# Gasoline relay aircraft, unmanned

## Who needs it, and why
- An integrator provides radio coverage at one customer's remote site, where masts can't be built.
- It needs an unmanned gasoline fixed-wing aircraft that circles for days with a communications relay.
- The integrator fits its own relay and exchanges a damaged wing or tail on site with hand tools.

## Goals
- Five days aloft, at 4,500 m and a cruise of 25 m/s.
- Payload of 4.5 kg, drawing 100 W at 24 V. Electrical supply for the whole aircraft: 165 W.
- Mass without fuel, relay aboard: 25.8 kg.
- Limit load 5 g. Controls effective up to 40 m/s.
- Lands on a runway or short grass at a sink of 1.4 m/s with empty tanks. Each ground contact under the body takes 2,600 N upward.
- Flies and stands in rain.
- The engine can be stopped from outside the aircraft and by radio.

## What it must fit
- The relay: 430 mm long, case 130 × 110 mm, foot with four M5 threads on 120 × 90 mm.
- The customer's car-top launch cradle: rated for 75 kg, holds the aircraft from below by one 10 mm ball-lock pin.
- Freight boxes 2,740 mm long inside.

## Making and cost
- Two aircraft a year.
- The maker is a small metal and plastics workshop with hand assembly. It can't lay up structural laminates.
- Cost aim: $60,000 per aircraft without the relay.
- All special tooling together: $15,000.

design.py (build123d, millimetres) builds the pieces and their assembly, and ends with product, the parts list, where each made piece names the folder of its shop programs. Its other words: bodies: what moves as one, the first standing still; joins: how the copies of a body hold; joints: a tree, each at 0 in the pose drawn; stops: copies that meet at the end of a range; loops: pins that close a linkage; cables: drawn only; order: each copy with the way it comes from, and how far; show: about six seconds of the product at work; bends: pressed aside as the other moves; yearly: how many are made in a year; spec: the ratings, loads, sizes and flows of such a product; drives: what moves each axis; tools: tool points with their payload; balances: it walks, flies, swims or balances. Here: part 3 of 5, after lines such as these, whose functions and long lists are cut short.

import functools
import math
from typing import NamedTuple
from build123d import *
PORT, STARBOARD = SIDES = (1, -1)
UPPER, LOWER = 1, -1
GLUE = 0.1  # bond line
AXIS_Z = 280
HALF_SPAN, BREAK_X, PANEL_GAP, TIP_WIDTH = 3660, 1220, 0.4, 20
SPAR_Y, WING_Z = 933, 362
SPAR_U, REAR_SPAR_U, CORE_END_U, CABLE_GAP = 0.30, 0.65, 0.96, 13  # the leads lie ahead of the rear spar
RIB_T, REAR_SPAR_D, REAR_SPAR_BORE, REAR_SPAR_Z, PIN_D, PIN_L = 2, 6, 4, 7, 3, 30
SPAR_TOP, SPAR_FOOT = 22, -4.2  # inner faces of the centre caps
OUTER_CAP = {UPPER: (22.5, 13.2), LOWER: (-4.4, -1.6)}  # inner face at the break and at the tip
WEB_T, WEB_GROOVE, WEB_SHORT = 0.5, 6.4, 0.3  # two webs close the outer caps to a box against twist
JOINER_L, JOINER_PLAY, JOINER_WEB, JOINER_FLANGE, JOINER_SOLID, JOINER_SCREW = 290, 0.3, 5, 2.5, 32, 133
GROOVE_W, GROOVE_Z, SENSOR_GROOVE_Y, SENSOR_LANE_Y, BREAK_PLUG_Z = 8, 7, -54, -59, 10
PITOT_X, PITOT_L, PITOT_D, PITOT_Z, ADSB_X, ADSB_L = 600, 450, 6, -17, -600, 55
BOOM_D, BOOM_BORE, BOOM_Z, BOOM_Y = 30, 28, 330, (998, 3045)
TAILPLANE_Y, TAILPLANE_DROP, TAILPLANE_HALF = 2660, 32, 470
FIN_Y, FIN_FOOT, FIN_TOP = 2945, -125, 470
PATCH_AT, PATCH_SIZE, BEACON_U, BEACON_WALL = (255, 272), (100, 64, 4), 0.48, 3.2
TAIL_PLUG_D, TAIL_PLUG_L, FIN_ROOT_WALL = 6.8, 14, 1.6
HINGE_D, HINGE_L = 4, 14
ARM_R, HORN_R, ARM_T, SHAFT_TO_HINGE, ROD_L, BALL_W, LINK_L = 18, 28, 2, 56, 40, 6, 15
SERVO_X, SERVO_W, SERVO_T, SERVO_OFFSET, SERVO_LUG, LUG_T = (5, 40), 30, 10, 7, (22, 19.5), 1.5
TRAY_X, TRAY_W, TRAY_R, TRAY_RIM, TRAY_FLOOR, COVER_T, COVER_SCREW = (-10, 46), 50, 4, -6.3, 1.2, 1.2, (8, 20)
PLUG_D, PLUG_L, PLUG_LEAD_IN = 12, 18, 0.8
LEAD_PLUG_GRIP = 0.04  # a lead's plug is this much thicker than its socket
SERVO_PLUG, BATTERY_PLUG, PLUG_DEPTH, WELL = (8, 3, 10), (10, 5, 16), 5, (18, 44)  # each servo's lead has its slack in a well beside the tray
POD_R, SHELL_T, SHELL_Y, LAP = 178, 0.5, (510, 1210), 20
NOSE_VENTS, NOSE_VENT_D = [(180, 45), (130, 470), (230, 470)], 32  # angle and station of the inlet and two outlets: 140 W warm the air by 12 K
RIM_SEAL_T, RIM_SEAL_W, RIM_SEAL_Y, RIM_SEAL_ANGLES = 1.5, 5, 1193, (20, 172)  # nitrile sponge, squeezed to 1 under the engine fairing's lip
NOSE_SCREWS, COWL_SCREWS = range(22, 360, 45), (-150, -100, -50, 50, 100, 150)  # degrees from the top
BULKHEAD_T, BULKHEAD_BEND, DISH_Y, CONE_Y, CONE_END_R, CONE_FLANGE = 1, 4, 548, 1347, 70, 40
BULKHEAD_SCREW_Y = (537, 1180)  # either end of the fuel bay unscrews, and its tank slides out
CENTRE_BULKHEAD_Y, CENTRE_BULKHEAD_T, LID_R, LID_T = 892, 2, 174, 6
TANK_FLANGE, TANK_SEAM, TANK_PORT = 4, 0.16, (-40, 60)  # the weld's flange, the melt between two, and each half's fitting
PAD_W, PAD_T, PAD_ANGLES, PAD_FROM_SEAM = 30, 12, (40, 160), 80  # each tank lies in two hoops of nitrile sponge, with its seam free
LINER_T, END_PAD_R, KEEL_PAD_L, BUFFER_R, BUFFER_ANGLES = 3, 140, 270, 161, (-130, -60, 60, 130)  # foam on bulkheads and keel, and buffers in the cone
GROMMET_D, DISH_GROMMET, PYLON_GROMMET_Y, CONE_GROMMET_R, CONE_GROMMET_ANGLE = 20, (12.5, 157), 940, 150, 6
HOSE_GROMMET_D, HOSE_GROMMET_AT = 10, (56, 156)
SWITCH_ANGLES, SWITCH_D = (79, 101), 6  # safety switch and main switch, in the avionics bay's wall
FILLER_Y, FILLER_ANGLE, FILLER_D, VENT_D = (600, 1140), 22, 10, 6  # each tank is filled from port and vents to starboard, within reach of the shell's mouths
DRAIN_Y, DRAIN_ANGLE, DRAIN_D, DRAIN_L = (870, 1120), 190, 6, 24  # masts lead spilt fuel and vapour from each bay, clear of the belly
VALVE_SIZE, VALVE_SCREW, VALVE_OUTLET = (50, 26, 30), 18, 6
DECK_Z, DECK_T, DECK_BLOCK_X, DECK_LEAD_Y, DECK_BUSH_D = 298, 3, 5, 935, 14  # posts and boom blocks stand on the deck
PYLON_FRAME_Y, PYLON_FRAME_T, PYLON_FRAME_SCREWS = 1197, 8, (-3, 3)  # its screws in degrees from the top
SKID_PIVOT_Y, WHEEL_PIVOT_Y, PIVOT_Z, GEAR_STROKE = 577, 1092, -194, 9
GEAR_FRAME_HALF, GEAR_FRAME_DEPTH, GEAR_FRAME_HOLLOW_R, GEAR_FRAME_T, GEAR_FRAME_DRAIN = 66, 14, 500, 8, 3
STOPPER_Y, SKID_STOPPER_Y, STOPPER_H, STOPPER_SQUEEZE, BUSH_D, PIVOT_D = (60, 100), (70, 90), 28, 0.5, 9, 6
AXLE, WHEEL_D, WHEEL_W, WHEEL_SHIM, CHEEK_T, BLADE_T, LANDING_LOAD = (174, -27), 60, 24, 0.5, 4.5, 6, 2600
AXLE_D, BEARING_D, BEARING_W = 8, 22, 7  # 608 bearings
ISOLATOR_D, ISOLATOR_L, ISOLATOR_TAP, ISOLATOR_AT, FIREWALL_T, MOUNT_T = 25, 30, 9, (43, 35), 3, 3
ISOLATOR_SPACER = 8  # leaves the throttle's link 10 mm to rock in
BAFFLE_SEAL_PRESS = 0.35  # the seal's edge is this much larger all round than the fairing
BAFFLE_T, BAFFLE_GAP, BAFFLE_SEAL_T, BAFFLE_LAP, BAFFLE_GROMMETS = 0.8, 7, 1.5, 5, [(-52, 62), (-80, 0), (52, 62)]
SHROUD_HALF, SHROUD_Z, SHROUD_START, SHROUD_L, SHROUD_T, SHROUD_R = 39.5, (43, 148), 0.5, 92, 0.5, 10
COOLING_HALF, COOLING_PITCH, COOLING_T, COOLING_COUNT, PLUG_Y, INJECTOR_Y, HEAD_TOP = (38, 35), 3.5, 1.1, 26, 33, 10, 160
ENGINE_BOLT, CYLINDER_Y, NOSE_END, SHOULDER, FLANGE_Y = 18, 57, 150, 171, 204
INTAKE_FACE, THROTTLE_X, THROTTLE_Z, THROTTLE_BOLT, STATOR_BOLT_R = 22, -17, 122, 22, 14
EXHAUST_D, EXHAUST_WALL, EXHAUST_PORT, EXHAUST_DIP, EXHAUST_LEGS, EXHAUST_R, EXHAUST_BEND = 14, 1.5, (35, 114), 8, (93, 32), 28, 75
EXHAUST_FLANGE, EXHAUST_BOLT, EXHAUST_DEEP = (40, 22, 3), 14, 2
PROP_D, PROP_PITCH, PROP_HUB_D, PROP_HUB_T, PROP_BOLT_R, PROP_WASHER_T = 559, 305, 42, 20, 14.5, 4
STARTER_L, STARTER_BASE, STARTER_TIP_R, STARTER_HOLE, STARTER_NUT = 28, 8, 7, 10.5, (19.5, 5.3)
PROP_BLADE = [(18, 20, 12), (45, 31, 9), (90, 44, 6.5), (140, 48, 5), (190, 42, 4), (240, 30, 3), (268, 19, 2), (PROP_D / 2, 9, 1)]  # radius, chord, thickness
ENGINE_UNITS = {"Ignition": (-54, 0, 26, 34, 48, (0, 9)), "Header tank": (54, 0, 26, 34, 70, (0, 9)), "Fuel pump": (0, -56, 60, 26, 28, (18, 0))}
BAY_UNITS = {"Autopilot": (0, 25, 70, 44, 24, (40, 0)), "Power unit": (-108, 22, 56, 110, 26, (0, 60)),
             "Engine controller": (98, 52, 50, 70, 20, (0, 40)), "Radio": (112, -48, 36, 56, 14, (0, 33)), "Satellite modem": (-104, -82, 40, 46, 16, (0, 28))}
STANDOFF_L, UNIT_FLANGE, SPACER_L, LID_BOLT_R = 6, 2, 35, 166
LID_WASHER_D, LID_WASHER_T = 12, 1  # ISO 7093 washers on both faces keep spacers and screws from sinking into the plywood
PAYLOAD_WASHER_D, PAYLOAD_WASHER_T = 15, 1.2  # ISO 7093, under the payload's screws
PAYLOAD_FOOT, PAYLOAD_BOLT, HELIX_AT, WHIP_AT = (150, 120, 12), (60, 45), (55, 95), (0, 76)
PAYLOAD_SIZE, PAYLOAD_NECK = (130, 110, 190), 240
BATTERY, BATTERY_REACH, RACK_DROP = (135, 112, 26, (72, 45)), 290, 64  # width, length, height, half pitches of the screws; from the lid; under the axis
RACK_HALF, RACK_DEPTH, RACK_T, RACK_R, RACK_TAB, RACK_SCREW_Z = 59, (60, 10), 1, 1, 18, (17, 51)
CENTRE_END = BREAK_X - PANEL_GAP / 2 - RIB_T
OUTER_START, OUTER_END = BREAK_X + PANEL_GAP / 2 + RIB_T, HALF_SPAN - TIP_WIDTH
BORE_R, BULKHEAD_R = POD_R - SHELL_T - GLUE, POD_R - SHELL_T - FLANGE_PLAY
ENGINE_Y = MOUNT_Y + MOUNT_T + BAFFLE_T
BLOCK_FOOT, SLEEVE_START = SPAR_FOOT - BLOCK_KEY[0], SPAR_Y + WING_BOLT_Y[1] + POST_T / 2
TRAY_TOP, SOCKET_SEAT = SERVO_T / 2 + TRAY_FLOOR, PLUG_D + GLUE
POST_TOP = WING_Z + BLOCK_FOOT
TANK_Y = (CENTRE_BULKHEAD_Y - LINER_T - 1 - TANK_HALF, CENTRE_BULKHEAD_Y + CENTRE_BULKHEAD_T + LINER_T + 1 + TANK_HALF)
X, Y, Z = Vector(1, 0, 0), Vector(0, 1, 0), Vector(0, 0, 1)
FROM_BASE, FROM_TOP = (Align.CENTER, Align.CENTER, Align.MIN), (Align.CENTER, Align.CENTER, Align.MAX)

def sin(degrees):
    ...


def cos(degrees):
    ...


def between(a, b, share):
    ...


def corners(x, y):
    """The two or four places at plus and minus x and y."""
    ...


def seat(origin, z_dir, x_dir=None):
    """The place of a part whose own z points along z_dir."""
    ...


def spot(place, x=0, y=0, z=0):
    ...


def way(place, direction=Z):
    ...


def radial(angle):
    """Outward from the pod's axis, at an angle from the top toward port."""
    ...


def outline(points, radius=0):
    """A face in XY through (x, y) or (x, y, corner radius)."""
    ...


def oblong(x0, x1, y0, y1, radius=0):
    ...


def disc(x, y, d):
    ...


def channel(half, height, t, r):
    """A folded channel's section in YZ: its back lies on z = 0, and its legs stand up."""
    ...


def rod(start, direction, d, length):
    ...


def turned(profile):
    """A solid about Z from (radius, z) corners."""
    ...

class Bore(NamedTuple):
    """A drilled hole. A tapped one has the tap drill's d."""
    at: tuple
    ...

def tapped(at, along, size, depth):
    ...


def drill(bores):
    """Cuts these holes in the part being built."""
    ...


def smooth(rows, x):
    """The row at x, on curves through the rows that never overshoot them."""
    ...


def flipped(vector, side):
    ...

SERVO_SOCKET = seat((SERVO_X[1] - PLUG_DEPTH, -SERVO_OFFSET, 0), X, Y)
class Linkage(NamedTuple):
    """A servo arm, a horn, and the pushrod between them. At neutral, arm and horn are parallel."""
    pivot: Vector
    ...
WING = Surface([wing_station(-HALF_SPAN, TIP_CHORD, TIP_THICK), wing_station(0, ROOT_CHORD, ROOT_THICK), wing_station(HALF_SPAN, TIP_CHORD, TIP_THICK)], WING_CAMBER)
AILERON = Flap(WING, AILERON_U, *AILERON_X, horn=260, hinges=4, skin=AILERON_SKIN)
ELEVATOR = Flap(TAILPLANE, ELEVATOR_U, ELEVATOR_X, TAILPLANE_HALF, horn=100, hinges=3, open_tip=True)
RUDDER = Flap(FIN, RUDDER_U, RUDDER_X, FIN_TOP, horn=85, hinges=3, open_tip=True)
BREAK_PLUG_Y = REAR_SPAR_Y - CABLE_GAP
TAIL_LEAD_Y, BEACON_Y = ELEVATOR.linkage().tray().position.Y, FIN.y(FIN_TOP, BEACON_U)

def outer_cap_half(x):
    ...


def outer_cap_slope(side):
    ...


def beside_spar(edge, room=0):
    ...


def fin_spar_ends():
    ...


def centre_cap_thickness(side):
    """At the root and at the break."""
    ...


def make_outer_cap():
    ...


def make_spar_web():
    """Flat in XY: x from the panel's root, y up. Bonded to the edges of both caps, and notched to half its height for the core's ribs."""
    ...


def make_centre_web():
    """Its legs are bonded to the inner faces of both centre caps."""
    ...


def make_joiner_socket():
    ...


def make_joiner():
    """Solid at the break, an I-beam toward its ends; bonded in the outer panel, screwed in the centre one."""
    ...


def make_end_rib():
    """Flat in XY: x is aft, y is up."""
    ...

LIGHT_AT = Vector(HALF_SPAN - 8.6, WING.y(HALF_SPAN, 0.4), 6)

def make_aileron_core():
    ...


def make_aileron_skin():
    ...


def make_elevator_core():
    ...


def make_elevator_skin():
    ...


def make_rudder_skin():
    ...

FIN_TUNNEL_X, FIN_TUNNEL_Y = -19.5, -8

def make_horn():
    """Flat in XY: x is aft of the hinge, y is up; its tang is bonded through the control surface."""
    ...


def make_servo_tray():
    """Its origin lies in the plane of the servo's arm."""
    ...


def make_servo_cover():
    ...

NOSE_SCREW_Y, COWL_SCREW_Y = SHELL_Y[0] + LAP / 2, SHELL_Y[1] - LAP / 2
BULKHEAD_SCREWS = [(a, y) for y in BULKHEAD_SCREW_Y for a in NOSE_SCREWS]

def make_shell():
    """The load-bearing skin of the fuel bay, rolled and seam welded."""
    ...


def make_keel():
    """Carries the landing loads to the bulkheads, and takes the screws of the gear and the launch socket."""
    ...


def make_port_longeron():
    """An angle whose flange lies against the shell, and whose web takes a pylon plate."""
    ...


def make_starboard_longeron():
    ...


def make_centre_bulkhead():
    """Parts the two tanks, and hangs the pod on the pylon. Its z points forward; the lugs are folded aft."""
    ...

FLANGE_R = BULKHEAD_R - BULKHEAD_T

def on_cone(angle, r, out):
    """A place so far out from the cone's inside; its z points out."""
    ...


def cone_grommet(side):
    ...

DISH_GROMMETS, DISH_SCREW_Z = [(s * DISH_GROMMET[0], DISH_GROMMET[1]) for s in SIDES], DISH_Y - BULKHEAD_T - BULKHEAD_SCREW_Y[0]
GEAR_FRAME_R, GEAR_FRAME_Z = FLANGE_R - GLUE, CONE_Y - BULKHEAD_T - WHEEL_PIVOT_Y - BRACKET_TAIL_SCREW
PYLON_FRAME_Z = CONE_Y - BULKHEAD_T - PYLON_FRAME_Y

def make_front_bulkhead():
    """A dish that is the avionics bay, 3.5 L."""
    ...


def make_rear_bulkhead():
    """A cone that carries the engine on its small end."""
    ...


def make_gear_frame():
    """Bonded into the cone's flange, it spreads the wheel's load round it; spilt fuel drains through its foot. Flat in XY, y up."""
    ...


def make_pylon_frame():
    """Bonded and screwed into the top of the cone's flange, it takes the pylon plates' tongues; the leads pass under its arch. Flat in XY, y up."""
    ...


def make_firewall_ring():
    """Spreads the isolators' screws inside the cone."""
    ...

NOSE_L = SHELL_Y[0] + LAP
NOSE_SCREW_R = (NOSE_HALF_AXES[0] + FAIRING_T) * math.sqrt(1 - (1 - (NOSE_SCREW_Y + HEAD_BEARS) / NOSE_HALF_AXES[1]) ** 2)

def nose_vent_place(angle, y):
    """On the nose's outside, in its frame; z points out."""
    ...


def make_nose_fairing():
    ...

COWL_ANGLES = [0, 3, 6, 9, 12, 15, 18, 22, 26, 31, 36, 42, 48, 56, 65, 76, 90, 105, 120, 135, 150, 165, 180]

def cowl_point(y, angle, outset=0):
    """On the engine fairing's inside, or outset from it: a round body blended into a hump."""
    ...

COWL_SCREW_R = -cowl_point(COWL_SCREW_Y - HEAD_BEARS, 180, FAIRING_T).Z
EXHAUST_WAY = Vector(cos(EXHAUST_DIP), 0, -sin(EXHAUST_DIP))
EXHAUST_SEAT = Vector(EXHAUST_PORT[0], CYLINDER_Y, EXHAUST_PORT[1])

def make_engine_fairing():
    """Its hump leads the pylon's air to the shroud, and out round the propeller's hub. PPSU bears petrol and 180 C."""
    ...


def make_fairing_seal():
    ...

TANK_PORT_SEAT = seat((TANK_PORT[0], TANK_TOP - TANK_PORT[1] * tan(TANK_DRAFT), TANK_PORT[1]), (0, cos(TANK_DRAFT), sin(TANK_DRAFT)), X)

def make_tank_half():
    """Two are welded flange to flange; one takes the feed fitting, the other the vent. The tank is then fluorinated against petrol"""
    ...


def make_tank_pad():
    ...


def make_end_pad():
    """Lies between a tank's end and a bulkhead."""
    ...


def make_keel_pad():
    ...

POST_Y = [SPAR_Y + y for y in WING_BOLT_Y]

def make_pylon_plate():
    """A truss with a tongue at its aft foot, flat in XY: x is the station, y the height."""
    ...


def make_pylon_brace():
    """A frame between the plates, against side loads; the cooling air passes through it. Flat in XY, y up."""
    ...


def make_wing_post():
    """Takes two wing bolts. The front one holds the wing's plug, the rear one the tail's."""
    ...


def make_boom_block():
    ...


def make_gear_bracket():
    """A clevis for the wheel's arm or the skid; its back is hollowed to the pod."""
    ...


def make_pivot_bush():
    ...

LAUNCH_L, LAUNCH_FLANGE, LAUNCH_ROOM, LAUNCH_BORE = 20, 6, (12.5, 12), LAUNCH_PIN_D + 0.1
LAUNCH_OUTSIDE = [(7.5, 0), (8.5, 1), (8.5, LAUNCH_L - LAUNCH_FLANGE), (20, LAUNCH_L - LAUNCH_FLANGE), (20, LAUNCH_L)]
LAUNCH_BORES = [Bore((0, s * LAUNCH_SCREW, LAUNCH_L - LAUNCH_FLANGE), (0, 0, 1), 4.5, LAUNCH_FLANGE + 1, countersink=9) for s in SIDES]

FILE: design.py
def make_launch_socket():
    """Takes the cradle's 10 mm ball-lock pin from below; the balls open behind the shoulder."""
    room, bore, shoulder = LAUNCH_ROOM[0] / 2, LAUNCH_BORE / 2, LAUNCH_L - LAUNCH_ROOM[1]
    with BuildPart() as part:
        revolve(Plane.XZ * outline([*LAUNCH_OUTSIDE, (room, LAUNCH_L), (room, shoulder), (bore, shoulder), (bore, 0)]), Axis.Z)
        drill(LAUNCH_BORES)
    return part.part


# ---------------------------------------------------------------- Engine pieces

THROTTLE_Y = -BAFFLE_T - MOUNT_T - TRAY_TOP
THROTTLE_LINKAGE = Linkage(Vector(THROTTLE_X, THROTTLE_Y, THROTTLE_Z), Vector(THROTTLE_X, THROTTLE_Y, THROTTLE_Z - SHAFT_TO_HINGE), X, Z, Y, -Y, ARM_R)
THROTTLE_TRAY_SCREWS = [(p.X, p.Z) for p in (spot(THROTTLE_LINKAGE.tray(), COVER_SCREW[0], s * COVER_SCREW[1]) for s in SIDES)]
UNIT_SCREWS = [(x + i, z + k) for x, z, *_, pitch in ENGINE_UNITS.values() for i, k in corners(*pitch)]


# Holes through plate and baffle: for the isolators, the engine, the units, and the pump's hose
MOUNT_HOLES = [(corners(*ISOLATOR_AT), 6.6), (corners(ENGINE_BOLT, ENGINE_BOLT), 5.5), (UNIT_SCREWS, 3.4), ([(0, 0)], 28), ([ENGINE_UNITS["Fuel pump"][:2]], 10)]


def make_engine_plate():
    """Flat in XY, y up. Carries the engine, its throttle servo, ignition, pump and header tank."""
    with BuildPart() as part:
        with BuildSketch():
            add(outline([(-32, 86, 6), (-32, 54, 8), (-69, 42, 12), (-69, -42, 12), (-30, -71, 10), (30, -71, 10), (69, -42, 12), (69, 42, 12), (32, 54, 8), (32, 86, 6)]))
            for places, d in (*MOUNT_HOLES, (THROTTLE_TRAY_SCREWS, 2.5)):
                with Locations(places):
                    Circle(d / 2, mode=Mode.SUBTRACT)
        extrude(amount=MOUNT_T)
    return part.part


def cowl_section(inset):
    """The engine fairing's inside at the baffle, flat in XY."""
    angles = [*(-a for a in COWL_ANGLES[:0:-1]), *COWL_ANGLES]
    points = [cowl_point(ENGINE_Y - BAFFLE_T, a, -inset) for a in angles[-1:0:-1]]
    return Face(Wire([Edge.make_spline([Vector(p.X, p.Z) for p in points], periodic=True, parameters=angles)]))


def make_baffle():
    """Flat in XY, y up. Clamped between the engine and its plate; its window opens into the shroud."""
    with BuildPart() as part:
        with BuildSketch():
            add(cowl_section(BAFFLE_GAP))
            add(oblong(4 - SHROUD_HALF, SHROUD_HALF - 4, SHROUD_Z[0] + 4, SHROUD_Z[1] - 4, SHROUD_R), mode=Mode.SUBTRACT)
            for places, d in (*MOUNT_HOLES, (BAFFLE_GROMMETS, HOSE_GROMMET_D), (THROTTLE_TRAY_SCREWS, 6)):
                with Locations(places):
                    Circle(d / 2, mode=Mode.SUBTRACT)
        extrude(amount=BAFFLE_T)
    return part.part


def make_baffle_seal():
    """A lip round the baffle, which lets the engine rock in its fairing."""
    with BuildPart() as part:
        with BuildSketch():
            add(cowl_section(-BAFFLE_SEAL_PRESS))
            add(cowl_section(BAFFLE_GAP + BAFFLE_LAP), mode=Mode.SUBTRACT)
        extrude(amount=BAFFLE_SEAL_T)
    return part.part


SHROUD_TOP, SHROUD_SIDE_Z, SHROUD_TOP_Y = SHROUD_Z[1] + SHROUD_T, SHROUD_Z[0] + 9, CYLINDER_Y + 10
SHROUD_BORES = [tapped((0, SHROUD_TOP_Y, SHROUD_Z[1]), -Z, 4, 9), *(tapped((s * SHROUD_HALF, CYLINDER_Y, SHROUD_SIDE_Z), -X * s, 4, 9) for s in SIDES)]
SHROUD_TOP_HOLES = [(INJECTOR_Y, 14), (PLUG_Y, 14), (SHROUD_TOP_Y, 4.5)]


def shroud_side_holes(side):
    """x is aft, y is down from the shroud's top."""
    down, (high, wide, _) = SHROUD_TOP - EXHAUST_PORT[1] + 0.6, EXHAUST_FLANGE
    return [disc(CYLINDER_Y, SHROUD_TOP - SHROUD_SIDE_Z, 4.5), *[oblong(CYLINDER_Y - wide / 2 - 2, CYLINDER_Y + wide / 2 + 2, down - high / 2 - 2, down + high / 2 + 2, 12)] * (side == PORT)]


def make_shroud():
    """Holds the air to the fins, and their heat off the fairing. x runs aft from the baffle; the legs stand up here, and hang down on the engine."""
    with BuildPart() as part:
        extrude(Pos(SHROUD_START, 0) * channel(SHROUD_HALF + SHROUD_T, SHROUD_TOP - SHROUD_Z[0], SHROUD_T, SHROUD_R), amount=SHROUD_L - SHROUD_START, dir=X)
        extrude([disc(x, 0, d) for x, d in SHROUD_TOP_HOLES], amount=SHROUD_T, mode=Mode.SUBTRACT)
        for s in SIDES:
            extrude([Plane.XZ * hole for hole in shroud_side_holes(s)], amount=2 * SHROUD_HALF, dir=Y * s, mode=Mode.SUBTRACT)
    return part.part


EXHAUST_FACE = seat(EXHAUST_SEAT, EXHAUST_WAY, EXHAUST_WAY.cross(Y))


def exhaust_flange_face(room=0):
    high, wide, _ = EXHAUST_FLANGE
    return oblong(-high / 2 - room, high / 2 + room, -wide / 2 - room, wide / 2 + room, wide / 2 + room - 1)


def make_exhaust_flange():
    """Welded on the pipe. Its screws lie above and below, where a straight key passes the bend."""
    with BuildPart() as part:
        with BuildSketch():
            add(exhaust_flange_face())
            Circle(EXHAUST_D / 2 + GLUE, mode=Mode.SUBTRACT)
            with Locations(corners(EXHAUST_BOLT, 0)):
                Circle(2.25, mode=Mode.SUBTRACT)
        extrude(amount=EXHAUST_FLANGE[2])
    return part.part


def make_exhaust_pipe():
    """Starts along x and bends toward y; its root is a spigot in the cylinder head."""
    first, second = EXHAUST_LEGS
    with BuildPart() as part:
        with BuildLine():
            leg = Line((0, 0), (first, 0))
            bend = JernArc(leg @ 1, leg % 1, EXHAUST_R, EXHAUST_BEND)
            Line(bend @ 1, bend @ 1 + (bend % 1) * second)
        with BuildSketch(Plane.YZ):
            Circle(EXHAUST_D / 2)
            Circle(EXHAUST_D / 2 - EXHAUST_WALL, mode=Mode.SUBTRACT)
        sweep()
    return part.part


PROP_BOLTS = [(PROP_BOLT_R * cos(a), PROP_BOLT_R * sin(a)) for a in range(45, 360, 90)]
WASHER_HOLE = 10.2
WASHER_OUTSIDE = [(PROP_HUB_D / 2 - 1, 0), (PROP_HUB_D / 2, 1), (PROP_HUB_D / 2, PROP_WASHER_T)]
WASHER_BORES = [Bore((x, y, 0), (0, 0, 1), 5.5, PROP_WASHER_T + 1) for x, y in PROP_BOLTS]


def make_propeller_washer():
    with BuildPart() as part:
        revolve(Plane.XZ * outline([*WASHER_OUTSIDE, (WASHER_HOLE / 2, PROP_WASHER_T), (WASHER_HOLE / 2, 0)]), Axis.Z)
        drill(WASHER_BORES)
    return part.part


STARTER_OUTSIDE = [(STARTER_TIP_R, 0), (PROP_HUB_D / 2, STARTER_L - STARTER_BASE), (PROP_HUB_D / 2, STARTER_L)]
STARTER_BORES, STARTER_SEAT_D = [Bore((x, y, STARTER_L - STARTER_BASE), (0, 0, 1), 5.5, STARTER_BASE + 1) for x, y in PROP_BOLTS], 9.5


def make_starter_cone():
    """Takes the starter's rubber cup, and drives the rotor by the four propeller screws. It covers the nut, which then can't back off."""
    room, floor = STARTER_NUT[0] / 2, STARTER_L - STARTER_NUT[1]
    with BuildPart() as part:
        revolve(Plane.XZ * outline([*STARTER_OUTSIDE, (room, STARTER_L), (room, floor), (STARTER_HOLE / 2, floor), (STARTER_HOLE / 2, 0)]), Axis.Z)
        add([rod(bore.at, -Z, STARTER_SEAT_D, STARTER_L) for bore in STARTER_BORES], mode=Mode.SUBTRACT)
        drill(STARTER_BORES)
    return part.part


# ---------------------------------------------------------------- Bought units

STATOR_BOLTS = [(STATOR_BOLT_R * cos(a), STATOR_BOLT_R * sin(a)) for a in (90, 210, 330)]
STATOR_T, SHAFT_D, KEYED_D, KEY_FLAT = 18, 17, 14, 5.8
ENGINE_BORES = [*(tapped((x, 0, z), Y, 5, 12) for x, z in corners(ENGINE_BOLT, ENGINE_BOLT)), *(tapped((x, NOSE_END, z), -Y, 3, 9) for x, z in STATOR_BOLTS),
                *(tapped((s * THROTTLE_BOLT, INTAKE_FACE, THROTTLE_Z), Y, 4, 10) for s in SIDES), *SHROUD_BORES,
                *(tapped(spot(EXHAUST_FACE, s * EXHAUST_BOLT), -EXHAUST_WAY, 4, 11) for s in SIDES)]

def make_engine():
    """Crankcase, finned cylinder and head, rocker covers and pushrod tubes. The lowest fin reaches the baffle, and is the shroud's floor."""
    half, reach = COOLING_HALF
    with BuildPart() as part:
        add(seat((0, 0, 0), Y) * turned([(0, 0), (35, 0), (35, 92, 8), (23, 108, 8), (19, NOSE_END), (0, NOSE_END)]))
        add(rod((0, CYLINDER_Y, 0), Z, 50, THROTTLE_Z))
        fins = [oblong(-half, half, CYLINDER_Y - reach + 1 if k else SHROUD_START, CYLINDER_Y + reach, 12 if k else 2) for k in range(COOLING_COUNT)]
        extrude([Pos(0, 0, SHROUD_Z[0] + k * COOLING_PITCH) * fin for k, fin in enumerate(fins)], amount=COOLING_T)
        extrude(Plane.XY.offset(THROTTLE_Z - 13) * oblong(-28, 28, INTAKE_FACE, CYLINDER_Y + 28, 2), amount=25)
        extrude(EXHAUST_FACE * exhaust_flange_face(), amount=-16)
        extrude(EXHAUST_FACE * exhaust_flange_face(1), amount=10, mode=Mode.SUBTRACT)
        for s in SIDES:
            extrude(Plane.XY.offset(THROTTLE_Z + 12) * oblong(s * 14 - 8, s * 14 + 8, CYLINDER_Y - 16, CYLINDER_Y + 26, 6), amount=12)
            add(rod((s * 9, CYLINDER_Y + 43, 15), (0, -0.22, 1), 7, 100))
        add([rod(bore.at, bore.along, 9, 18) for bore in SHROUD_BORES])
        add(rod((0, PLUG_Y, HEAD_TOP), -Z, 10, 30))  # spark plug
        add([rod((0, NOSE_END, 0), -Y, SHAFT_D + 0.05, 90), rod((0, INTAKE_FACE, THROTTLE_Z), Y, 16, 20)], mode=Mode.SUBTRACT)
        add([rod(EXHAUST_SEAT, -EXHAUST_WAY, EXHAUST_D + 0.3, EXHAUST_DEEP + 0.5), rod(EXHAUST_SEAT, -EXHAUST_WAY, EXHAUST_D - 2 * EXHAUST_WALL, 20)], mode=Mode.SUBTRACT)
        drill(ENGINE_BORES)
    return part.part


SHAFT_END = FLANGE_Y + PROP_HUB_T + PROP_WASHER_T + 9


def make_crankshaft():
    """Along z from the back plate. A flat drives the alternator's rotor; the end is M10."""
    with BuildPart() as part:
        add(turned([(0, NOSE_END - 89.8), (SHAFT_D / 2, NOSE_END - 89.8), (SHAFT_D / 2, SHOULDER), (KEYED_D / 2 - 0.02, SHOULDER), (KEYED_D / 2 - 0.02, FLANGE_Y - 2),
                    (5, FLANGE_Y - 2), (5, SHAFT_END), (0, SHAFT_END)]))
        extrude(Plane.XY.offset(SHOULDER) * oblong(KEY_FLAT - 0.02, 10, -10, 10), amount=FLANGE_Y - SHOULDER, mode=Mode.SUBTRACT)
    return part.part


def make_alternator_stator():
    with BuildPart() as part:
        with BuildSketch():
            Circle(19)
            with PolarLocations(22, 12):
                Rectangle(10, 7)
            Circle(SHAFT_D / 2 + 1, mode=Mode.SUBTRACT)
        extrude(amount=STATOR_T)
        with Locations(*((x, -z, STATOR_T) for x, z in STATOR_BOLTS)):
            CounterBoreHole(1.7, 3, 4)
    return part.part


ROTOR_BORES = [tapped((x, y, FLANGE_Y - NOSE_END), -Z, 5, 14) for x, y in PROP_BOLTS]


def make_alternator_rotor():
    """A bell of magnets, whose hub is the propeller's flange."""
    web, end, r = SHOULDER - NOSE_END, FLANGE_Y - NOSE_END, PROP_HUB_D / 2
    with BuildPart() as part:
        add(turned([(27.8, 2), (33, 2), (33, web + 4, 2), (r, web + 4, 3), (r, end), (0, end), (0, web), (27.8, web)]))
        with BuildSketch():
            Circle(KEYED_D / 2)
            add(oblong(KEY_FLAT, 10, -10, 10), mode=Mode.SUBTRACT)
        extrude(amount=end, mode=Mode.SUBTRACT)
        drill(ROTOR_BORES)
    return part.part


def make_propeller():
    """Its four screw holes are drilled at the engine, with the blades level where compression stops it; their angle here is nominal."""
    def section(r, chord, thick):
        angle = min(math.degrees(math.atan(PROP_PITCH / (2 * math.pi * r))), 40)
        return Wire([Edge.make_ellipse(chord / 2, thick / 2, Plane(origin=(0, r, PROP_HUB_T / 2), x_dir=(cos(angle), 0, sin(angle)), z_dir=Y))])

    blade = Solid.make_loft([section(*smooth(PROP_BLADE, between(PROP_BLADE[0][0], PROP_D / 2, k / 12))) for k in range(13)])
    with BuildPart() as part:
        Cylinder(PROP_HUB_D / 2, PROP_HUB_T, align=FROM_BASE)
        add([blade, blade.rotate(Axis.Z, 180)])
        add([rod((0, 0, 0), Z, 10.05, PROP_HUB_T), *(rod((x, y, 0), Z, 5.2, PROP_HUB_T) for x, y in PROP_BOLTS)], mode=Mode.SUBTRACT)
    return part.part


def make_throttle_body():
    """With its air filter and injector; its origin lies on the butterfly's shaft."""
    face = INTAKE_FACE - THROTTLE_Y
    with BuildPart() as part:
        add([rod((0, face, 0), -Y, 24, face + 20), rod((0, -18, 0), -Y, 30, 24), rod((0, INJECTOR_Y - THROTTLE_Y, 0), Z, 12, HEAD_TOP - THROTTLE_Z), rod((-15.5, 0, 0), X, 9, 31)])
        with BuildSketch(Plane.XZ.offset(-face)):
            SlotCenterToCenter(2 * THROTTLE_BOLT, 12)
            with Locations(corners(THROTTLE_BOLT, 0)):
                Circle(2.25, mode=Mode.SUBTRACT)
        extrude(amount=4)
        add([rod((0, face, 0), -Y, 16, face + 42), rod((-16, 0, 0), X, 4.05, 30)], mode=Mode.SUBTRACT)
    return part.part


def lever(x=0):
    """An arm down -z in the plane at x, as on a servo."""
    return Plane.YZ.offset(x - ARM_T / 2) * outline([(-4.5, 4.5, 4), (-3, -ARM_R - 3, 2.5), (3, -ARM_R - 3, 2.5), (4.5, 4.5, 4)])


def lever_bore(x=0):
    return Bore((x - ARM_T / 2, 0, -ARM_R), (1, 0, 0), 1.6, ARM_T + 2, 2, ARM_T + 1)


def make_throttle_valve():
    """Lever, shaft and butterfly, half open."""
    with BuildPart() as part:
        extrude(lever(THROTTLE_X), amount=ARM_T)
        add([rod((THROTTLE_X, 0, 0), X, 4, 13.8 - THROTTLE_X), rod((0, -0.35, -0.35), (0, 1, 1), 15.4, 1)])
        drill([lever_bore(THROTTLE_X)])
    return part.part


def lead_plug(size, grip=0):
    """A flat plug along z; one corner is cut off as its key."""
    x, y, length = size[0] / 2, (size[1] + grip) / 2, size[2]
    return Solid.extrude(outline([(-x, -y), (x, -y), (x, y - 1), (x - 1, y), (-x, y)]), Z * length)


def make_lead_plug(size):
    with BuildPart() as part:
        add(lead_plug(size, LEAD_PLUG_GRIP))
    return part.part


def make_servo_case():
    """Its origin lies on the shaft, in the plane of the arm."""
    with BuildPart() as part:
        extrude(oblong(*SERVO_X, -SERVO_W / 2 - SERVO_OFFSET, SERVO_W / 2 - SERVO_OFFSET, 1), amount=SERVO_T / 2, both=True)
        with BuildSketch():
            with Locations((SERVO_LUG[0], -SERVO_OFFSET)):
                SlotCenterToCenter(2 * SERVO_LUG[1], 7, rotation=90)
                with Locations(corners(0, SERVO_LUG[1])):
                    Circle(1.2, mode=Mode.SUBTRACT)
        extrude(amount=LUG_T / 2, both=True)
        add([rod((0, 0, 0), X, 5.05, 14), SERVO_SOCKET * lead_plug(SERVO_PLUG)], mode=Mode.SUBTRACT)
    return part.part


def make_servo_output():
    with BuildPart() as part:
        extrude(lever(), amount=ARM_T)
        add([rod((0, 0, 0), X, 5, 13.9), rod((0, 0, 0), X, 8, SERVO_X[0] - 0.1)])
        drill([lever_bore()])
    return part.part


LINK_BORES = [Bore((LINK_L, 0, 0), (-1, 0, 0), 1.6, 9, 2, 8.5)]


def make_link_eye():
    with BuildPart() as part:
        Cylinder(3.8, 3)
        add(rod((3, 0, 0), X, 4, LINK_L - 3))
        Cylinder(2.425, 5, mode=Mode.SUBTRACT)
        drill(LINK_BORES)
    return part.part


def make_link_ball():
    with BuildPart() as part:
        end = BALL_W / 2
        add(turned([(1.05, -end), (2.8, -end), (2.8, -2.1), (2.4, -2.1), (2.4, 2.1), (2.8, 2.1), (2.8, end), (1.05, end)]))
    return part.part


def make_hinge_fork():
    """The fixed half of a pin hinge about x."""
    with BuildPart() as part:
        add(rod((0, -2, 0), -Y, HINGE_D - GLUE, HINGE_L - 2))
        for s in SIDES:
            extrude(Plane.YZ.offset(s * 0.55) * outline([(-2.2, -1.2), (1.2, -1.2, 1.1), (1.2, 1.2, 1.1), (-2.2, 1.2)]), amount=0.9, dir=X * s)
        add(rod((-1, 0, 0), X, 1, 2))
    return part.part


def make_hinge_tongue():
    with BuildPart() as part:
        add(rod((0, 2, 0), Y, HINGE_D - GLUE, HINGE_L - 2))
        extrude(Plane.YZ * outline([(2.2, -1.2), (2.2, 1.2), (-1.2, 1.2, 1.1), (-1.2, -1.2, 1.1)]), amount=0.5, both=True)
        add(rod((-1, 0, 0), X, 1.05, 2), mode=Mode.SUBTRACT)
    return part.part


def make_plug():
    """Its face is at z = 0; a keyed spigot with a tapered nose stands out of it. It has no latch: the joint's own screws keep it mated."""
    with BuildPart() as part:
        Cylinder(PLUG_D / 2, PLUG_L, align=FROM_TOP)
        extrude(oblong(-3.9, 3.9, -2.9, 2.9, 2), amount=7)
        chamfer(part.faces().sort_by(Axis.Z)[-1].edges(), PLUG_LEAD_IN)
    return part.part


def make_socket():
    with BuildPart() as part:
        Cylinder(PLUG_D / 2, PLUG_L, align=FROM_BASE)
        extrude(oblong(-4, 4, -3, 3, 2), amount=8, mode=Mode.SUBTRACT)
        chamfer(part.faces().sort_by(Axis.Z)[0].inner_wires()[0].edges(), PLUG_LEAD_IN)
    return part.part


def tail_spigot(grip=0):
    return Solid.extrude(disc(0, 0, TAIL_PLUG_D - 2 + grip).cut(oblong(1.8, 5, -5, 5)).face(), Z * PLUG_DEPTH)


def make_tail_plug():
    """Its face is at z = 0; a flat keys its spigot."""
    with BuildPart() as part:
        Cylinder(TAIL_PLUG_D / 2, TAIL_PLUG_L, align=FROM_TOP)
        add(tail_spigot(LEAD_PLUG_GRIP))
    return part.part


def make_tail_socket():
    with BuildPart() as part:
        Cylinder(TAIL_PLUG_D / 2, TAIL_PLUG_L, align=FROM_BASE)
        add(tail_spigot(), mode=Mode.SUBTRACT)
    return part.part


def make_wheel():
    """A skate wheel; a shoulder parts its two bearings."""
    seat_r, half, inner = BEARING_D / 2 - 0.02, WHEEL_W / 2, WHEEL_W / 2 - BEARING_W
    side = [(seat_r - 1.5, inner), (seat_r, inner), (seat_r, half), (WHEEL_D / 2, half, 10)]
    return make_turned(*side, *((r, -z, *rest) for r, z, *rest in side[::-1]))


def make_tube(d, bore, length):
    with BuildPart() as part:
        Cylinder(d / 2, length, align=FROM_BASE)
        Cylinder(bore / 2, length, align=FROM_BASE, mode=Mode.SUBTRACT)
    return part.part


def make_turned(*profile):
    with BuildPart() as part:
        revolve(Plane.XZ * outline(profile), Axis.Z)
    return part.part


def make_cased_unit(width, length, height, pitch):
    """A cased unit on a flange."""
    with BuildPart() as part:
        with BuildSketch():
            RectangleRounded(max(width, 2 * pitch[0] + 8), max(length, 2 * pitch[1] + 8), 3)
            with Locations(corners(*pitch)):
                Circle(1.7, mode=Mode.SUBTRACT)
        extrude(amount=UNIT_FLANGE)
        extrude(oblong(-width / 2, width / 2, -length / 2, length / 2, 3), amount=height)
    return part.part


def make_bay_unit(name):
    return make_cased_unit(*BAY_UNITS[name][2:])


BATTERY_SOCKET = seat((PLUG_DEPTH - BATTERY[0] / 2, 0, BATTERY[2] - 8), -X, Y)


def make_battery():
    with BuildPart() as part:
        add(make_cased_unit(*BATTERY))
        add(BATTERY_SOCKET * lead_plug(BATTERY_PLUG), mode=Mode.SUBTRACT)
    return part.part


VALVE_BORES, VALVE_BARB = [tapped((x, y, 0), Z, 3, 7) for x, y in corners(VALVE_SCREW, 0)], 10


def make_fuel_valve():
    """On the firewall's inside. Each tank's hose enters from above; the outlet passes through the firewall."""
    width, height, length = VALVE_SIZE
    with BuildPart() as part:
        extrude(oblong(-width / 2, width / 2, -height / 2, height / 2, 8), amount=length)
        add([rod((0, 0, 0), -Z, VALVE_OUTLET, 3), rod((0, 0, 0), -Z, 4, VALVE_BARB), *(rod((s * VALVE_BARB, 0, length / 2), Y, 4, height / 2 + VALVE_BARB) for s in SIDES)])
        drill(VALVE_BORES)
    return part.part


def unit_bores(name):
    return [tapped((x, y, 0), Z, 3, 9) for x, y in corners(*ENGINE_UNITS[name][5])]


def make_engine_unit(name):
    _, _, width, height, length, _ = ENGINE_UNITS[name]
    with BuildPart() as part:
        extrude(oblong(-width / 2, width / 2, -height / 2, height / 2, 3 if name == "Ignition" else 12), amount=length)
        drill(unit_bores(name))
    return part.part


PAYLOAD_BORES = [tapped((x, y, 0), Z, 5, PAYLOAD_FOOT[2]) for x, y in corners(*PAYLOAD_BOLT)]


def make_payload():
    """A finned case on its own foot and neck."""
    (width, height, length), (foot_x, foot_y, foot_t) = PAYLOAD_SIZE, PAYLOAD_FOOT
    with BuildPart() as part:
        extrude(oblong(-foot_x / 2, foot_x / 2, -foot_y / 2, foot_y / 2, 12), amount=foot_t)
        Cylinder(40, PAYLOAD_NECK, align=FROM_BASE)
        Cylinder(37, PAYLOAD_NECK, align=FROM_BASE, mode=Mode.SUBTRACT)
        extrude(Plane.XY.offset(PAYLOAD_NECK) * oblong(-width / 2, width / 2, -height / 2, height / 2, 10), amount=length)
        with Locations(*((s * width / 2, y, PAYLOAD_NECK + length / 2) for s in SIDES for y in range(-35, 36, 14))):  # cooling fins
            Box(16, 7, length - 40, mode=Mode.SUBTRACT)
        drill(PAYLOAD_BORES)
    return part.part


def make_helix_antenna():
    with BuildPart() as part:
        extrude(oblong(-12, 12, -12, 6, 2), amount=24)
        add(rod((0, 0, 13), Y, 20, 48))
    return part.part


def make_whip_antenna():
    with BuildPart() as part:
        extrude(oblong(-10, 10, -8, 8, 2), amount=22)
        add(rod((0, 0, 15), Y, 8, 85))
    return part.part


def make_patch_antenna():
    with BuildPart() as part:
        Box(*PATCH_SIZE)
    return part.part


def make_blade_antenna():
    with BuildPart() as part:
        extrude(oblong(-8, 8, -8, 8, 4), amount=-2)
        extrude(Plane.YZ * outline([(-7, -1), (8, -ADSB_L, 2), (17, -ADSB_L, 2), (7, -1)]), amount=1.5, both=True)
    return part.part


def make_tank_fitting():
    """An M8 bulkhead elbow with a barb for 3 mm hose."""
    with BuildPart() as part:
        add(turned([(0, -7), (4, -7), (4, 0), (7, 0), (7, 3), (4, 3), (4, 10), (0, 10)]))
        add(rod((0, 0, 6.5), Y, 4, 13))
        add([rod((0, 0, -7), Z, 3, 15.5), rod((0, 0, 6.5), Y, 2.5, 13)], mode=Mode.SUBTRACT)
    return part.part


def make_grommet(d, sheet):
    """Its groove lies under z = 0."""
    r, back = d / 2, -sheet - 0.2
    return make_turned((r - 2, back - 2.3), (r, back - 2.3), (r + 1.5, back - 0.8), (r + 1.5, back), (r, back), (r, 0), (r + 2, 0), (r + 2, 2), (r - 2, 2))


def make_deck_bush():
    """Its flange lies under z = 0."""
    r = DECK_BUSH_D / 2
    return make_turned((r - 2, -1.5, 1), (r + 1.5, -1.5), (r + 1.5, 0), (r, 0), (r, DECK_T), (r - 2, DECK_T, 1))


BARB_Y, BARB_Z, BARB_L, NECK_L = 4, -7, 17, 3.5


def make_shell_fitting(neck_d):
    """A filler or vent; its nut draws it against the shell's inside at z = 0. Two barbs for 3 mm hose point along x."""
    with BuildPart() as part:
        add(turned([(0, -11), (8, -11), (8, 0), (neck_d / 2, 0), (neck_d / 2, NECK_L), (neck_d / 2 - 1.5, NECK_L), (neck_d / 2 - 1.5, -9), (0, -9)]))
        add([rod((0, s * BARB_Y, BARB_Z), X, 4, BARB_L) for s in SIDES])
        add([rod((0, -BARB_Y - 1.6, BARB_Z), Y, 2.8, 2 * BARB_Y + 3.2), *(rod((0, s * BARB_Y, BARB_Z), X, 2.5, BARB_L) for s in SIDES)], mode=Mode.SUBTRACT)
    return part.part


def make_drain_mast():
    """Its end is scarfed aft, so that the airstream draws on it."""
    r = DRAIN_D / 2
    with BuildPart() as part:
        add(turned([(r - 0.5, -0.6), (r, -0.6), (r, 0), (r + 5, 0), (r + 5, 1), (r, 1), (r, DRAIN_L), (r - 0.5, DRAIN_L)]))
        split(bisect_by=Plane(origin=(0, 0, DRAIN_L - r - 0.5), z_dir=(1, 0, 1)), keep=Keep.BOTTOM)
    return part.part


def make_nose_vent():
    """A ring of slats; gauze behind them keeps out rain and insects"""
    r = NOSE_VENT_D / 2
    with BuildPart() as part:
        with BuildSketch():
            with GridLocations(0, 7, 1, 4):
                Rectangle(2 * r, 1)
            Circle(r - 0.5, mode=Mode.INTERSECT)
        extrude(amount=-3)
        add(turned([(r - 1.2, -4), (r, -4), (r, 0.3), (r - 1.2, 0.3)]))
    return part.part


SWITCH_L, SWITCH_BUSH = 15, 8


def make_toggle_switch():
    """Its body lies under z = 0."""
    with BuildPart() as part:
        Box(8, 13, 10, align=FROM_TOP)
        Box(0.8, 10, SWITCH_L, align=FROM_TOP)
        add(turned([(0, 0), (SWITCH_D / 2, 0), (SWITCH_D / 2, SWITCH_BUSH), (1.5, SWITCH_BUSH), (1.5, 17, 1), (0, 17)]))
    return part.part


def make_switch_boot():
    with BuildPart() as part:
        with BuildSketch():
            RegularPolygon(4.5, 6, major_radius=False)
        extrude(amount=4)
        add(turned([(0, 0), (4.2, 0), (4.2, 7), (2.6, 10), (2.6, 17, 2), (0, 17)]))
        add([rod((0, 0, 0), Z, SWITCH_D, SWITCH_BUSH - 1), rod((0, 0, 0), Z, 3.2, 15.6)], mode=Mode.SUBTRACT)
    return part.part


def make_light():
    with BuildPart() as part:
        Box(3, 0.5, 4, align=FROM_TOP)
        add(turned([(0, 0), (2.9, 0), (2.9, 1), (2.5, 1), (2.5, 8.6, 2.4), (0, 8.6)]))
    return part.part


# ---------------------------------------------------------------- Standard parts

def make_screw(d, length, head, height, key, kind="cap"):
    """A cap, button or countersunk screw with its hexagon socket."""
    r, big = d / 2, head / 2
    crown = {"cap": [(r, 0), (big, 0), (big, height), (0, height)], "button": [(r, 0), (big, 0), (big, 0.2 * height), (0.8 * big, 0.65 * height), (0.42 * big, height), (0, height)],
             "countersunk": [(r, -height), (big, 0), (0, 0)]}[kind]
    with BuildPart() as part:
        revolve(Plane.XZ * outline([(0, -length), (0.8 * r, -length), (r, 0.2 * r - length), *crown]), Axis.Z)
        with BuildSketch(Plane.XY.offset(crown[-1][1])):
            RegularPolygon(key / 2, 6, major_radius=False)
        extrude(amount=-0.55 * height, mode=Mode.SUBTRACT)
    return part.part


def make_bolt(d, length, across, height):
    with BuildPart() as part:
        with BuildSketch():
            RegularPolygon(across / 2, 6, major_radius=False)
        extrude(amount=height)
        Cylinder(d / 2, length, align=FROM_TOP)
    return part.part


def make_nut(d, across, height, collar=0):
    with BuildPart() as part:
        with BuildSketch():
            RegularPolygon(across / 2, 6, major_radius=False)
        extrude(amount=height)
        if collar:
            Cylinder(0.46 * across, height + collar, align=FROM_BASE)
        Cylinder(d / 2, height + collar, align=FROM_BASE, mode=Mode.SUBTRACT)
    return part.part


# ---------------------------------------------------------------- Places

POD = Pos(0, 0, AXIS_Z)
WING_AT = POD * Pos(0, SPAR_Y, WING_Z)
TAILPLANE_AT = POD * Pos(0, TAILPLANE_Y, BOOM_Z - TAILPLANE_DROP)
FIN_AT = POD * seat((0, FIN_Y, BOOM_Z), -X, Z)
ENGINE_AT = POD * Pos(0, ENGINE_Y, 0)
GEAR_AT = [POD * Pos(0, y, PIVOT_Z) for y in (WHEEL_PIVOT_Y, SKID_PIVOT_Y)]
AXLE_AT = GEAR_AT[0] * seat((0, *AXLE), X)
EXHAUST_AT = ENGINE_AT * seat(EXHAUST_SEAT - EXHAUST_WAY * EXHAUST_DEEP, EXHAUST_WAY.cross(Y), EXHAUST_WAY)


def fore(y):
    """On the pod's axis, z forward and y up."""
    return POD * seat((0, y, 0), -Y, X)


def aft(y):
    """On the pod's axis, z aft and y up."""
    return POD * seat((0, y, 0), Y, -X)


def on_edge(x):
    """A flat piece stood up along the pod: its x aft, its y up."""
    return seat((x, 0, 0), X, Y)


def round_pod(angle, y, r, way_out=1):
    return POD * seat(Y * y + radial(angle) * r, radial(angle) * way_out, Y)


def strip_place(y, angles, side):
    return POD * seat((0, y, 0), Y, radial(side * sum(angles) / 2))


DISH_AT, CONE_AT, LID_AT = fore(DISH_Y - BULKHEAD_T), fore(CONE_Y - BULKHEAD_T), fore(DISH_Y - BULKHEAD_T - SPACER_L - LID_WASHER_T)
SHAFT_AT = ENGINE_AT * seat((0, 0, 0), Y, X)
TANK_AT = [place(y) * Pos(0, 0, TANK_SEAM / 2) for y in TANK_Y for place in (fore, aft)]
FITTING_AT = [place * TANK_PORT_SEAT * Rot(0, 0, 180 * (k in (0, 3))) for k, place in enumerate(TANK_AT)]  # barbs point to the nearer mouth of the shell
FAIRING_SCREWS = [*((a, NOSE_SCREW_Y, NOSE_SCREW_R) for a in NOSE_SCREWS), *((a, COWL_SCREW_Y, COWL_SCREW_R) for a in COWL_SCREWS)]
GROMMET_AT = [*(DISH_AT * Pos(*at) for at in DISH_GROMMETS), *(CONE_AT * cone_grommet(s) for s in SIDES), round_pod(0, PYLON_GROMMET_Y, POD_R + 0.25)]
FILLER_AT, VENT_AT = ([round_pod(s * FILLER_ANGLE, y, BORE_R - GLUE) * Rot(0, 0, turn) for y, turn in zip(FILLER_Y, (180, 0))] for s in SIDES)
BUFFER_AT = [CONE_AT * on_cone(a, BUFFER_R, -0.25) for a in BUFFER_ANGLES]
SWITCH_AT = [round_pod(a, BULKHEAD_SCREW_Y[0], FLANGE_R - 0.15) for a in SWITCH_ANGLES]
NOSE_VENT_AT = [fore(NOSE_L) * nose_vent_place(*vent) for vent in NOSE_VENTS]
RACK_AT = LID_AT * seat((0, -RACK_DROP, LID_T), -Y, Z)
BATTERY_AT = RACK_AT * Pos(BATTERY_REACH, 0, RACK_T)
TAIL_PLUG_AT = FIN_AT * seat((FIN_TUNNEL_X, FIN_TUNNEL_Y, 0), Y, X)
SHROUD_SCREW_AT = [ENGINE_AT * seat(Vector(bore.at) - Vector(bore.along) * SHROUD_T, -Vector(bore.along)) for bore in SHROUD_BORES]
# Each plug meets its socket here: wing seat, boom, port break, starboard break
PLUG_AT = [POD * Pos(0, POST_Y[0], POST_TOP), POD * seat((0, SLEEVE_START, BOOM_Z), Y, X), *(WING_AT * seat((s * BREAK_X, BREAK_PLUG_Y, BREAK_PLUG_Z), -X * s, Y) for s in SIDES)]
LIGHT_PLACES = [*(WING_AT * seat(flipped(LIGHT_AT, s), X * s) for s in SIDES), FIN_AT * seat((FIN_TOP - BEACON_WALL - 2.3, BEACON_Y, 0), X)]
ADSB_AT = WING_AT * Pos(ADSB_X, SENSOR_GROOVE_Y, WING.height(ADSB_X + 8, SENSOR_GROOVE_Y + 2, LOWER) - GLUE)
FLAPS = {"port aileron": (AILERON, WING_AT, PORT), "starboard aileron": (AILERON, WING_AT, STARBOARD), "port elevator": (ELEVATOR, TAILPLANE_AT, PORT),
         "starboard elevator": (ELEVATOR, TAILPLANE_AT, STARBOARD), "rudder": (RUDDER, FIN_AT, PORT)}
FLAP_AT = {name: base * flap.place(side) for name, (flap, base, side) in FLAPS.items()}
LINKAGES = {**{name: flap.linkage().on(base, side) for name, (flap, base, side) in FLAPS.items()}, "throttle": THROTTLE_LINKAGE.on(ENGINE_AT)}
HINGES = [(name, FLAP_AT[name] * Pos(x, 0, 0)) for name, (flap, *_) in FLAPS.items() for x in flap.hinges]


def horn_place(name):
    link, back = LINKAGES[name], way(FLAP_AT[name], Y)
    across = back.cross(-link.arm)
    return seat(link.pivot - across * (ARM_T / 2), across, back)


def flap_skin_places(flap):
    return [FLAP_AT[name] * flap.skin_place(side) for name in FLAPS if FLAPS[name][0] is flap for side in (UPPER, LOWER)]


def outer_cap_place(side, face):
    slope = outer_cap_slope(face)
    return WING_AT * seat((side * (OUTER_START + GLUE), 0, OUTER_CAP[face][0]), Vector(-side * slope, 0, 1) * face, (side, 0, slope))


def spar_web_place(side, edge):
    along = Vector(side, edge * (outer_cap_half(1) - outer_cap_half(0)))
    return WING_AT * seat((side * OUTER_START, beside_spar(edge, GLUE + WEB_T * (edge == side))(OUTER_START), 0), along.cross(Z), along)


def outer_rear_spar_place(side):
    root, tip = (Vector(side * x, WING.y(x, REAR_SPAR_U), REAR_SPAR_Z) for x in (OUTER_START + GLUE, OUTER_END))
    return WING_AT * seat(root, tip - root)


def servo_screw_places(name):
    """Two through the servo's lugs, then two through its cover if it has one."""
    pairs = [(SERVO_LUG, -LUG_T / 2), *[(COVER_SCREW, TRAY_RIM - COVER_T)] * (name in FLAPS)]
    return [LINKAGES[name].tray() * seat((x, s * y, z), -Z) for (x, y), z in pairs for s in SIDES]


if __name__ == "__main__":
    outer_cap, spar_web, joiner_socket, joiner, end_rib = make_outer_cap(), make_spar_web(), make_joiner_socket(), make_joiner(), make_end_rib()
    aileron_core, aileron_skin, elevator_core, elevator_skin, rudder_skin = make_aileron_core(), make_aileron_skin(), make_elevator_core(), make_elevator_skin(), make_rudder_skin()
    horn, servo_tray, servo_cover, servo_case, servo_output = make_horn(), make_servo_tray(), make_servo_cover(), make_servo_case(), make_servo_output()
    link_eye, link_ball, hinge_fork, hinge_tongue = make_link_eye(), make_link_ball(), make_hinge_fork(), make_hinge_tongue()
    plug, socket, light, grommet, helix = make_plug(), make_socket(), make_light(), make_grommet(GROMMET_D, BULKHEAD_T), make_helix_antenna()
    tank_half, tank_fitting, pylon_plate, wing_post, boom_block = make_tank_half(), make_tank_fitting(), make_pylon_plate(), make_wing_post(), make_boom_block()
    tank_pad, end_pad, keel_pad, fairing_seal, centre_web = make_tank_pad(), make_end_pad(), make_keel_pad(), make_fairing_seal(), make_centre_web()
    gear_bracket, pivot_bush, nose_vent, drain_mast, servo_plug = make_gear_bracket(), make_pivot_bush(), make_nose_vent(), make_drain_mast(), make_lead_plug(SERVO_PLUG)
    filler_valve, tank_vent, baffle_grommet = make_shell_fitting(FILLER_D), make_shell_fitting(VENT_D), make_grommet(HOSE_GROMMET_D, BAFFLE_T)
    filler_nut, vent_nut = make_nut(FILLER_D, 14, 2), make_nut(VENT_D, 9, 2)
    tank_buffer, isolator_spacer = make_turned((0, -3), (8.4, -3), (10, 0), (0, 0)), make_tube(ISOLATOR_D, 6.4, ISOLATOR_SPACER)
    outer_rear_spar = make_tube(REAR_SPAR_D, REAR_SPAR_BORE, 2416)
    isolator = make_turned((0, ISOLATOR_TAP), (3, ISOLATOR_TAP), (3, 0), (ISOLATOR_D / 2, 0), (ISOLATOR_D / 2, ISOLATOR_L), (3, ISOLATOR_L), (3, ISOLATOR_L - ISOLATOR_TAP), (0, ISOLATOR_L - ISOLATOR_TAP))
    shoulder_bolt = make_turned((0, -34.5), (2.5, -34.5), (2.5, -25), (PIVOT_D / 2 - 0.01, -25), (PIVOT_D / 2 - 0.01, 0), (5, 0), (5, 4.5), (1.6, 4.5), (1.6, 2), (0, 2))
    inner_ring, outer_ring, shim = make_tube(12.5, AXLE_D, BEARING_W), make_tube(BEARING_D, 13, BEARING_W), make_tube(12, AXLE_D + 0.05, WHEEL_SHIM)
    dowel = make_turned((0, 0), (1.2, 0), (PIN_D / 2, 0.3), (PIN_D / 2, PIN_L - 0.3), (1.2, PIN_L), (0, PIN_L))
    pushrod = make_turned((0, -ROD_L), (1, -ROD_L), (1, 0), (0, 0))
    clinch_nut = make_turned((1.5, -0.9), (2.1, -0.9), (2.1, 0), (3.15, 0), (3.15, 1.5), (1.5, 1.5))
    insert = make_turned((2, -6), (2.5, -6), (2.5, 0), (2, 0))
    bay_standoff, lid_spacer, lid_washer = make_tube(4.2, 3, STANDOFF_L), make_nut(4, 7, SPACER_L), make_tube(LID_WASHER_D, 4.3, LID_WASHER_T)
    payload_washer = make_tube(PAYLOAD_WASHER_D, 5.3, PAYLOAD_WASHER_T)
    servo_screw, tray_screw = (make_turned((0, -length), (0.2, -length), (1.1, 1.8 - length), (1.1, 0), (2.1, 0), (2.1, 1), (1.4, 1.8), (0, 1.8)) for length in (6.5, 9.5))
    m2x8, m3x6, m3x10, m3x20 = make_screw(2, 8, 3.8, 2, 1.5), make_screw(3, 6, 5.5, 3, 2.5), make_screw(3, 10, 5.5, 3, 2.5), make_screw(3, 20, 5.5, 3, 2.5)
    m4x12, m5x12, m5x45, m6x25 = make_screw(4, 12, 7, 4, 3), make_screw(5, 12, 8.5, 5, 4), make_screw(5, 45, 8.5, 5, 4), make_screw(6, 25, 10, 6, 5)
    button_m4x8, button_m4x16, m6x20 = make_screw(4, 8, 7.6, 2.2, 2.5, "button"), make_screw(4, 16, 7.6, 2.2, 2.5, "button"), make_screw(6, 20, 10, 6, 5)

    button_m3x6, button_m4x10, button_m4x20 = make_screw(3, 6, 5.7, 1.65, 2, "button"), make_screw(4, 10, 7.6, 2.2, 2.5, "button"), make_screw(4, 20, 7.6, 2.2, 2.5, "button")
    button_m5x10, button_m5x12, sunk_m4x16 = make_screw(5, 10, 9.5, 2.75, 3, "button"), make_screw(5, 12, 9.5, 2.75, 3, "button"), make_screw(4, 16, 8.96, 2.48, 2.5, "countersunk")
    nut_m2, nut_m4, nut_m5, thin_nut_m5, nut_m8 = make_nut(2, 4, 1.6), make_nut(4, 7, 3.2, 1.8), make_nut(5, 8, 4.7, 1.5), make_nut(5, 8, 2.5), make_nut(8, 13, 4)
    button_m5x16, m6x10, hexagon_m5x16 = make_screw(5, 16, 9.5, 2.75, 3, "button"), make_screw(6, 10, 10, 6, 5), make_bolt(5, 16, 8, 3.5)
    washer_m3, toggle_switch, switch_boot, pylon_brace, deck_bush = make_tube(7, 3.2, 0.5), make_toggle_switch(), make_switch_boot(), make_pylon_brace(), make_deck_bush()
    spar_foot, spar_head = fin_spar_ends()
    cap_face = SPAR_FOOT - between(*centre_cap_thickness(LOWER), (BREAK_X - JOINER_SCREW) / CENTRE_END)
    links, hub_face, bearing_z = LINKAGES.values(), FLANGE_Y + PROP_HUB_T + PROP_WASHER_T, (WHEEL_W / 2 - BEARING_W, -WHEEL_W / 2)

    assembly = Compound(children=[
        POD * make_shell(),  # Shell-1
        POD * make_keel(),  # Keel-1
        POD * make_port_longeron(),  # Port longeron-1
        POD * make_starboard_longeron(),  # Starboard longeron-1
        fore(CENTRE_BULKHEAD_Y + CENTRE_BULKHEAD_T) * make_centre_bulkhead(),  # Centre bulkhead-1
        DISH_AT * make_front_bulkhead(),  # Front bulkhead-1
        CONE_AT * make_rear_bulkhead(),  # Rear bulkhead-1
        CONE_AT * make_firewall_ring(),  # Firewall ring-1
        CONE_AT * Pos(0, 0, GEAR_FRAME_Z - GEAR_FRAME_T / 2) * make_gear_frame(),  # Gear frame-1
        CONE_AT * Pos(0, 0, PYLON_FRAME_Z - PYLON_FRAME_T / 2) * make_pylon_frame(),  # Pylon frame-1
        *[round_pod(a, PYLON_FRAME_Y, POD_R) * button_m4x10 for a in PYLON_FRAME_SCREWS],  # Pylon frame screw
        fore(NOSE_L) * make_nose_fairing(),  # Nose fairing-1
        POD * make_engine_fairing(),  # Engine fairing-1
        *[round_pod(a, y, r) * button_m3x6 for a, y, r in FAIRING_SCREWS],  # Fairing screw
        *[round_pod(a, y, POD_R) * washer_m3 for a, y, _ in FAIRING_SCREWS],  # Fairing spacer
        *[round_pod(a, y, FLANGE_R - 0.02, -1) * clinch_nut for a, y, _ in FAIRING_SCREWS],  # Fairing nut
        *[strip_place(RIM_SEAL_Y, RIM_SEAL_ANGLES, s) * fairing_seal for s in SIDES],  # Fairing seal
        *[place * nose_vent for place in NOSE_VENT_AT],  # Nose vent
        *[round_pod(a, y, POD_R) * button_m3x6 for a, y in BULKHEAD_SCREWS],  # Bulkhead screw
        *[round_pod(a, y, FLANGE_R - 0.02, -1) * clinch_nut for a, y in BULKHEAD_SCREWS],  # Bulkhead nut
        *[place * grommet for place in GROMMET_AT],  # Grommet
        fore(CENTRE_BULKHEAD_Y) * Pos(*HOSE_GROMMET_AT) * make_grommet(HOSE_GROMMET_D, CENTRE_BULKHEAD_T),  # Hose grommet-1
        SWITCH_AT[0] * toggle_switch,  # Safety switch-1
        SWITCH_AT[1] * toggle_switch,  # Main switch-1
        *[round_pod(a, BULKHEAD_SCREW_Y[0], POD_R) * switch_boot for a in SWITCH_ANGLES],  # Switch boot

        *[place * tank_half for place in TANK_AT],  # Tank half
        *[strip_place(y + k * PAD_FROM_SEAM, PAD_ANGLES, s) * tank_pad for y in TANK_Y for k in (-1, 1) for s in SIDES],  # Tank pad
        *[place * end_pad for place in (aft(DISH_Y), fore(CENTRE_BULKHEAD_Y), aft(CENTRE_BULKHEAD_Y + CENTRE_BULKHEAD_T))],  # End pad
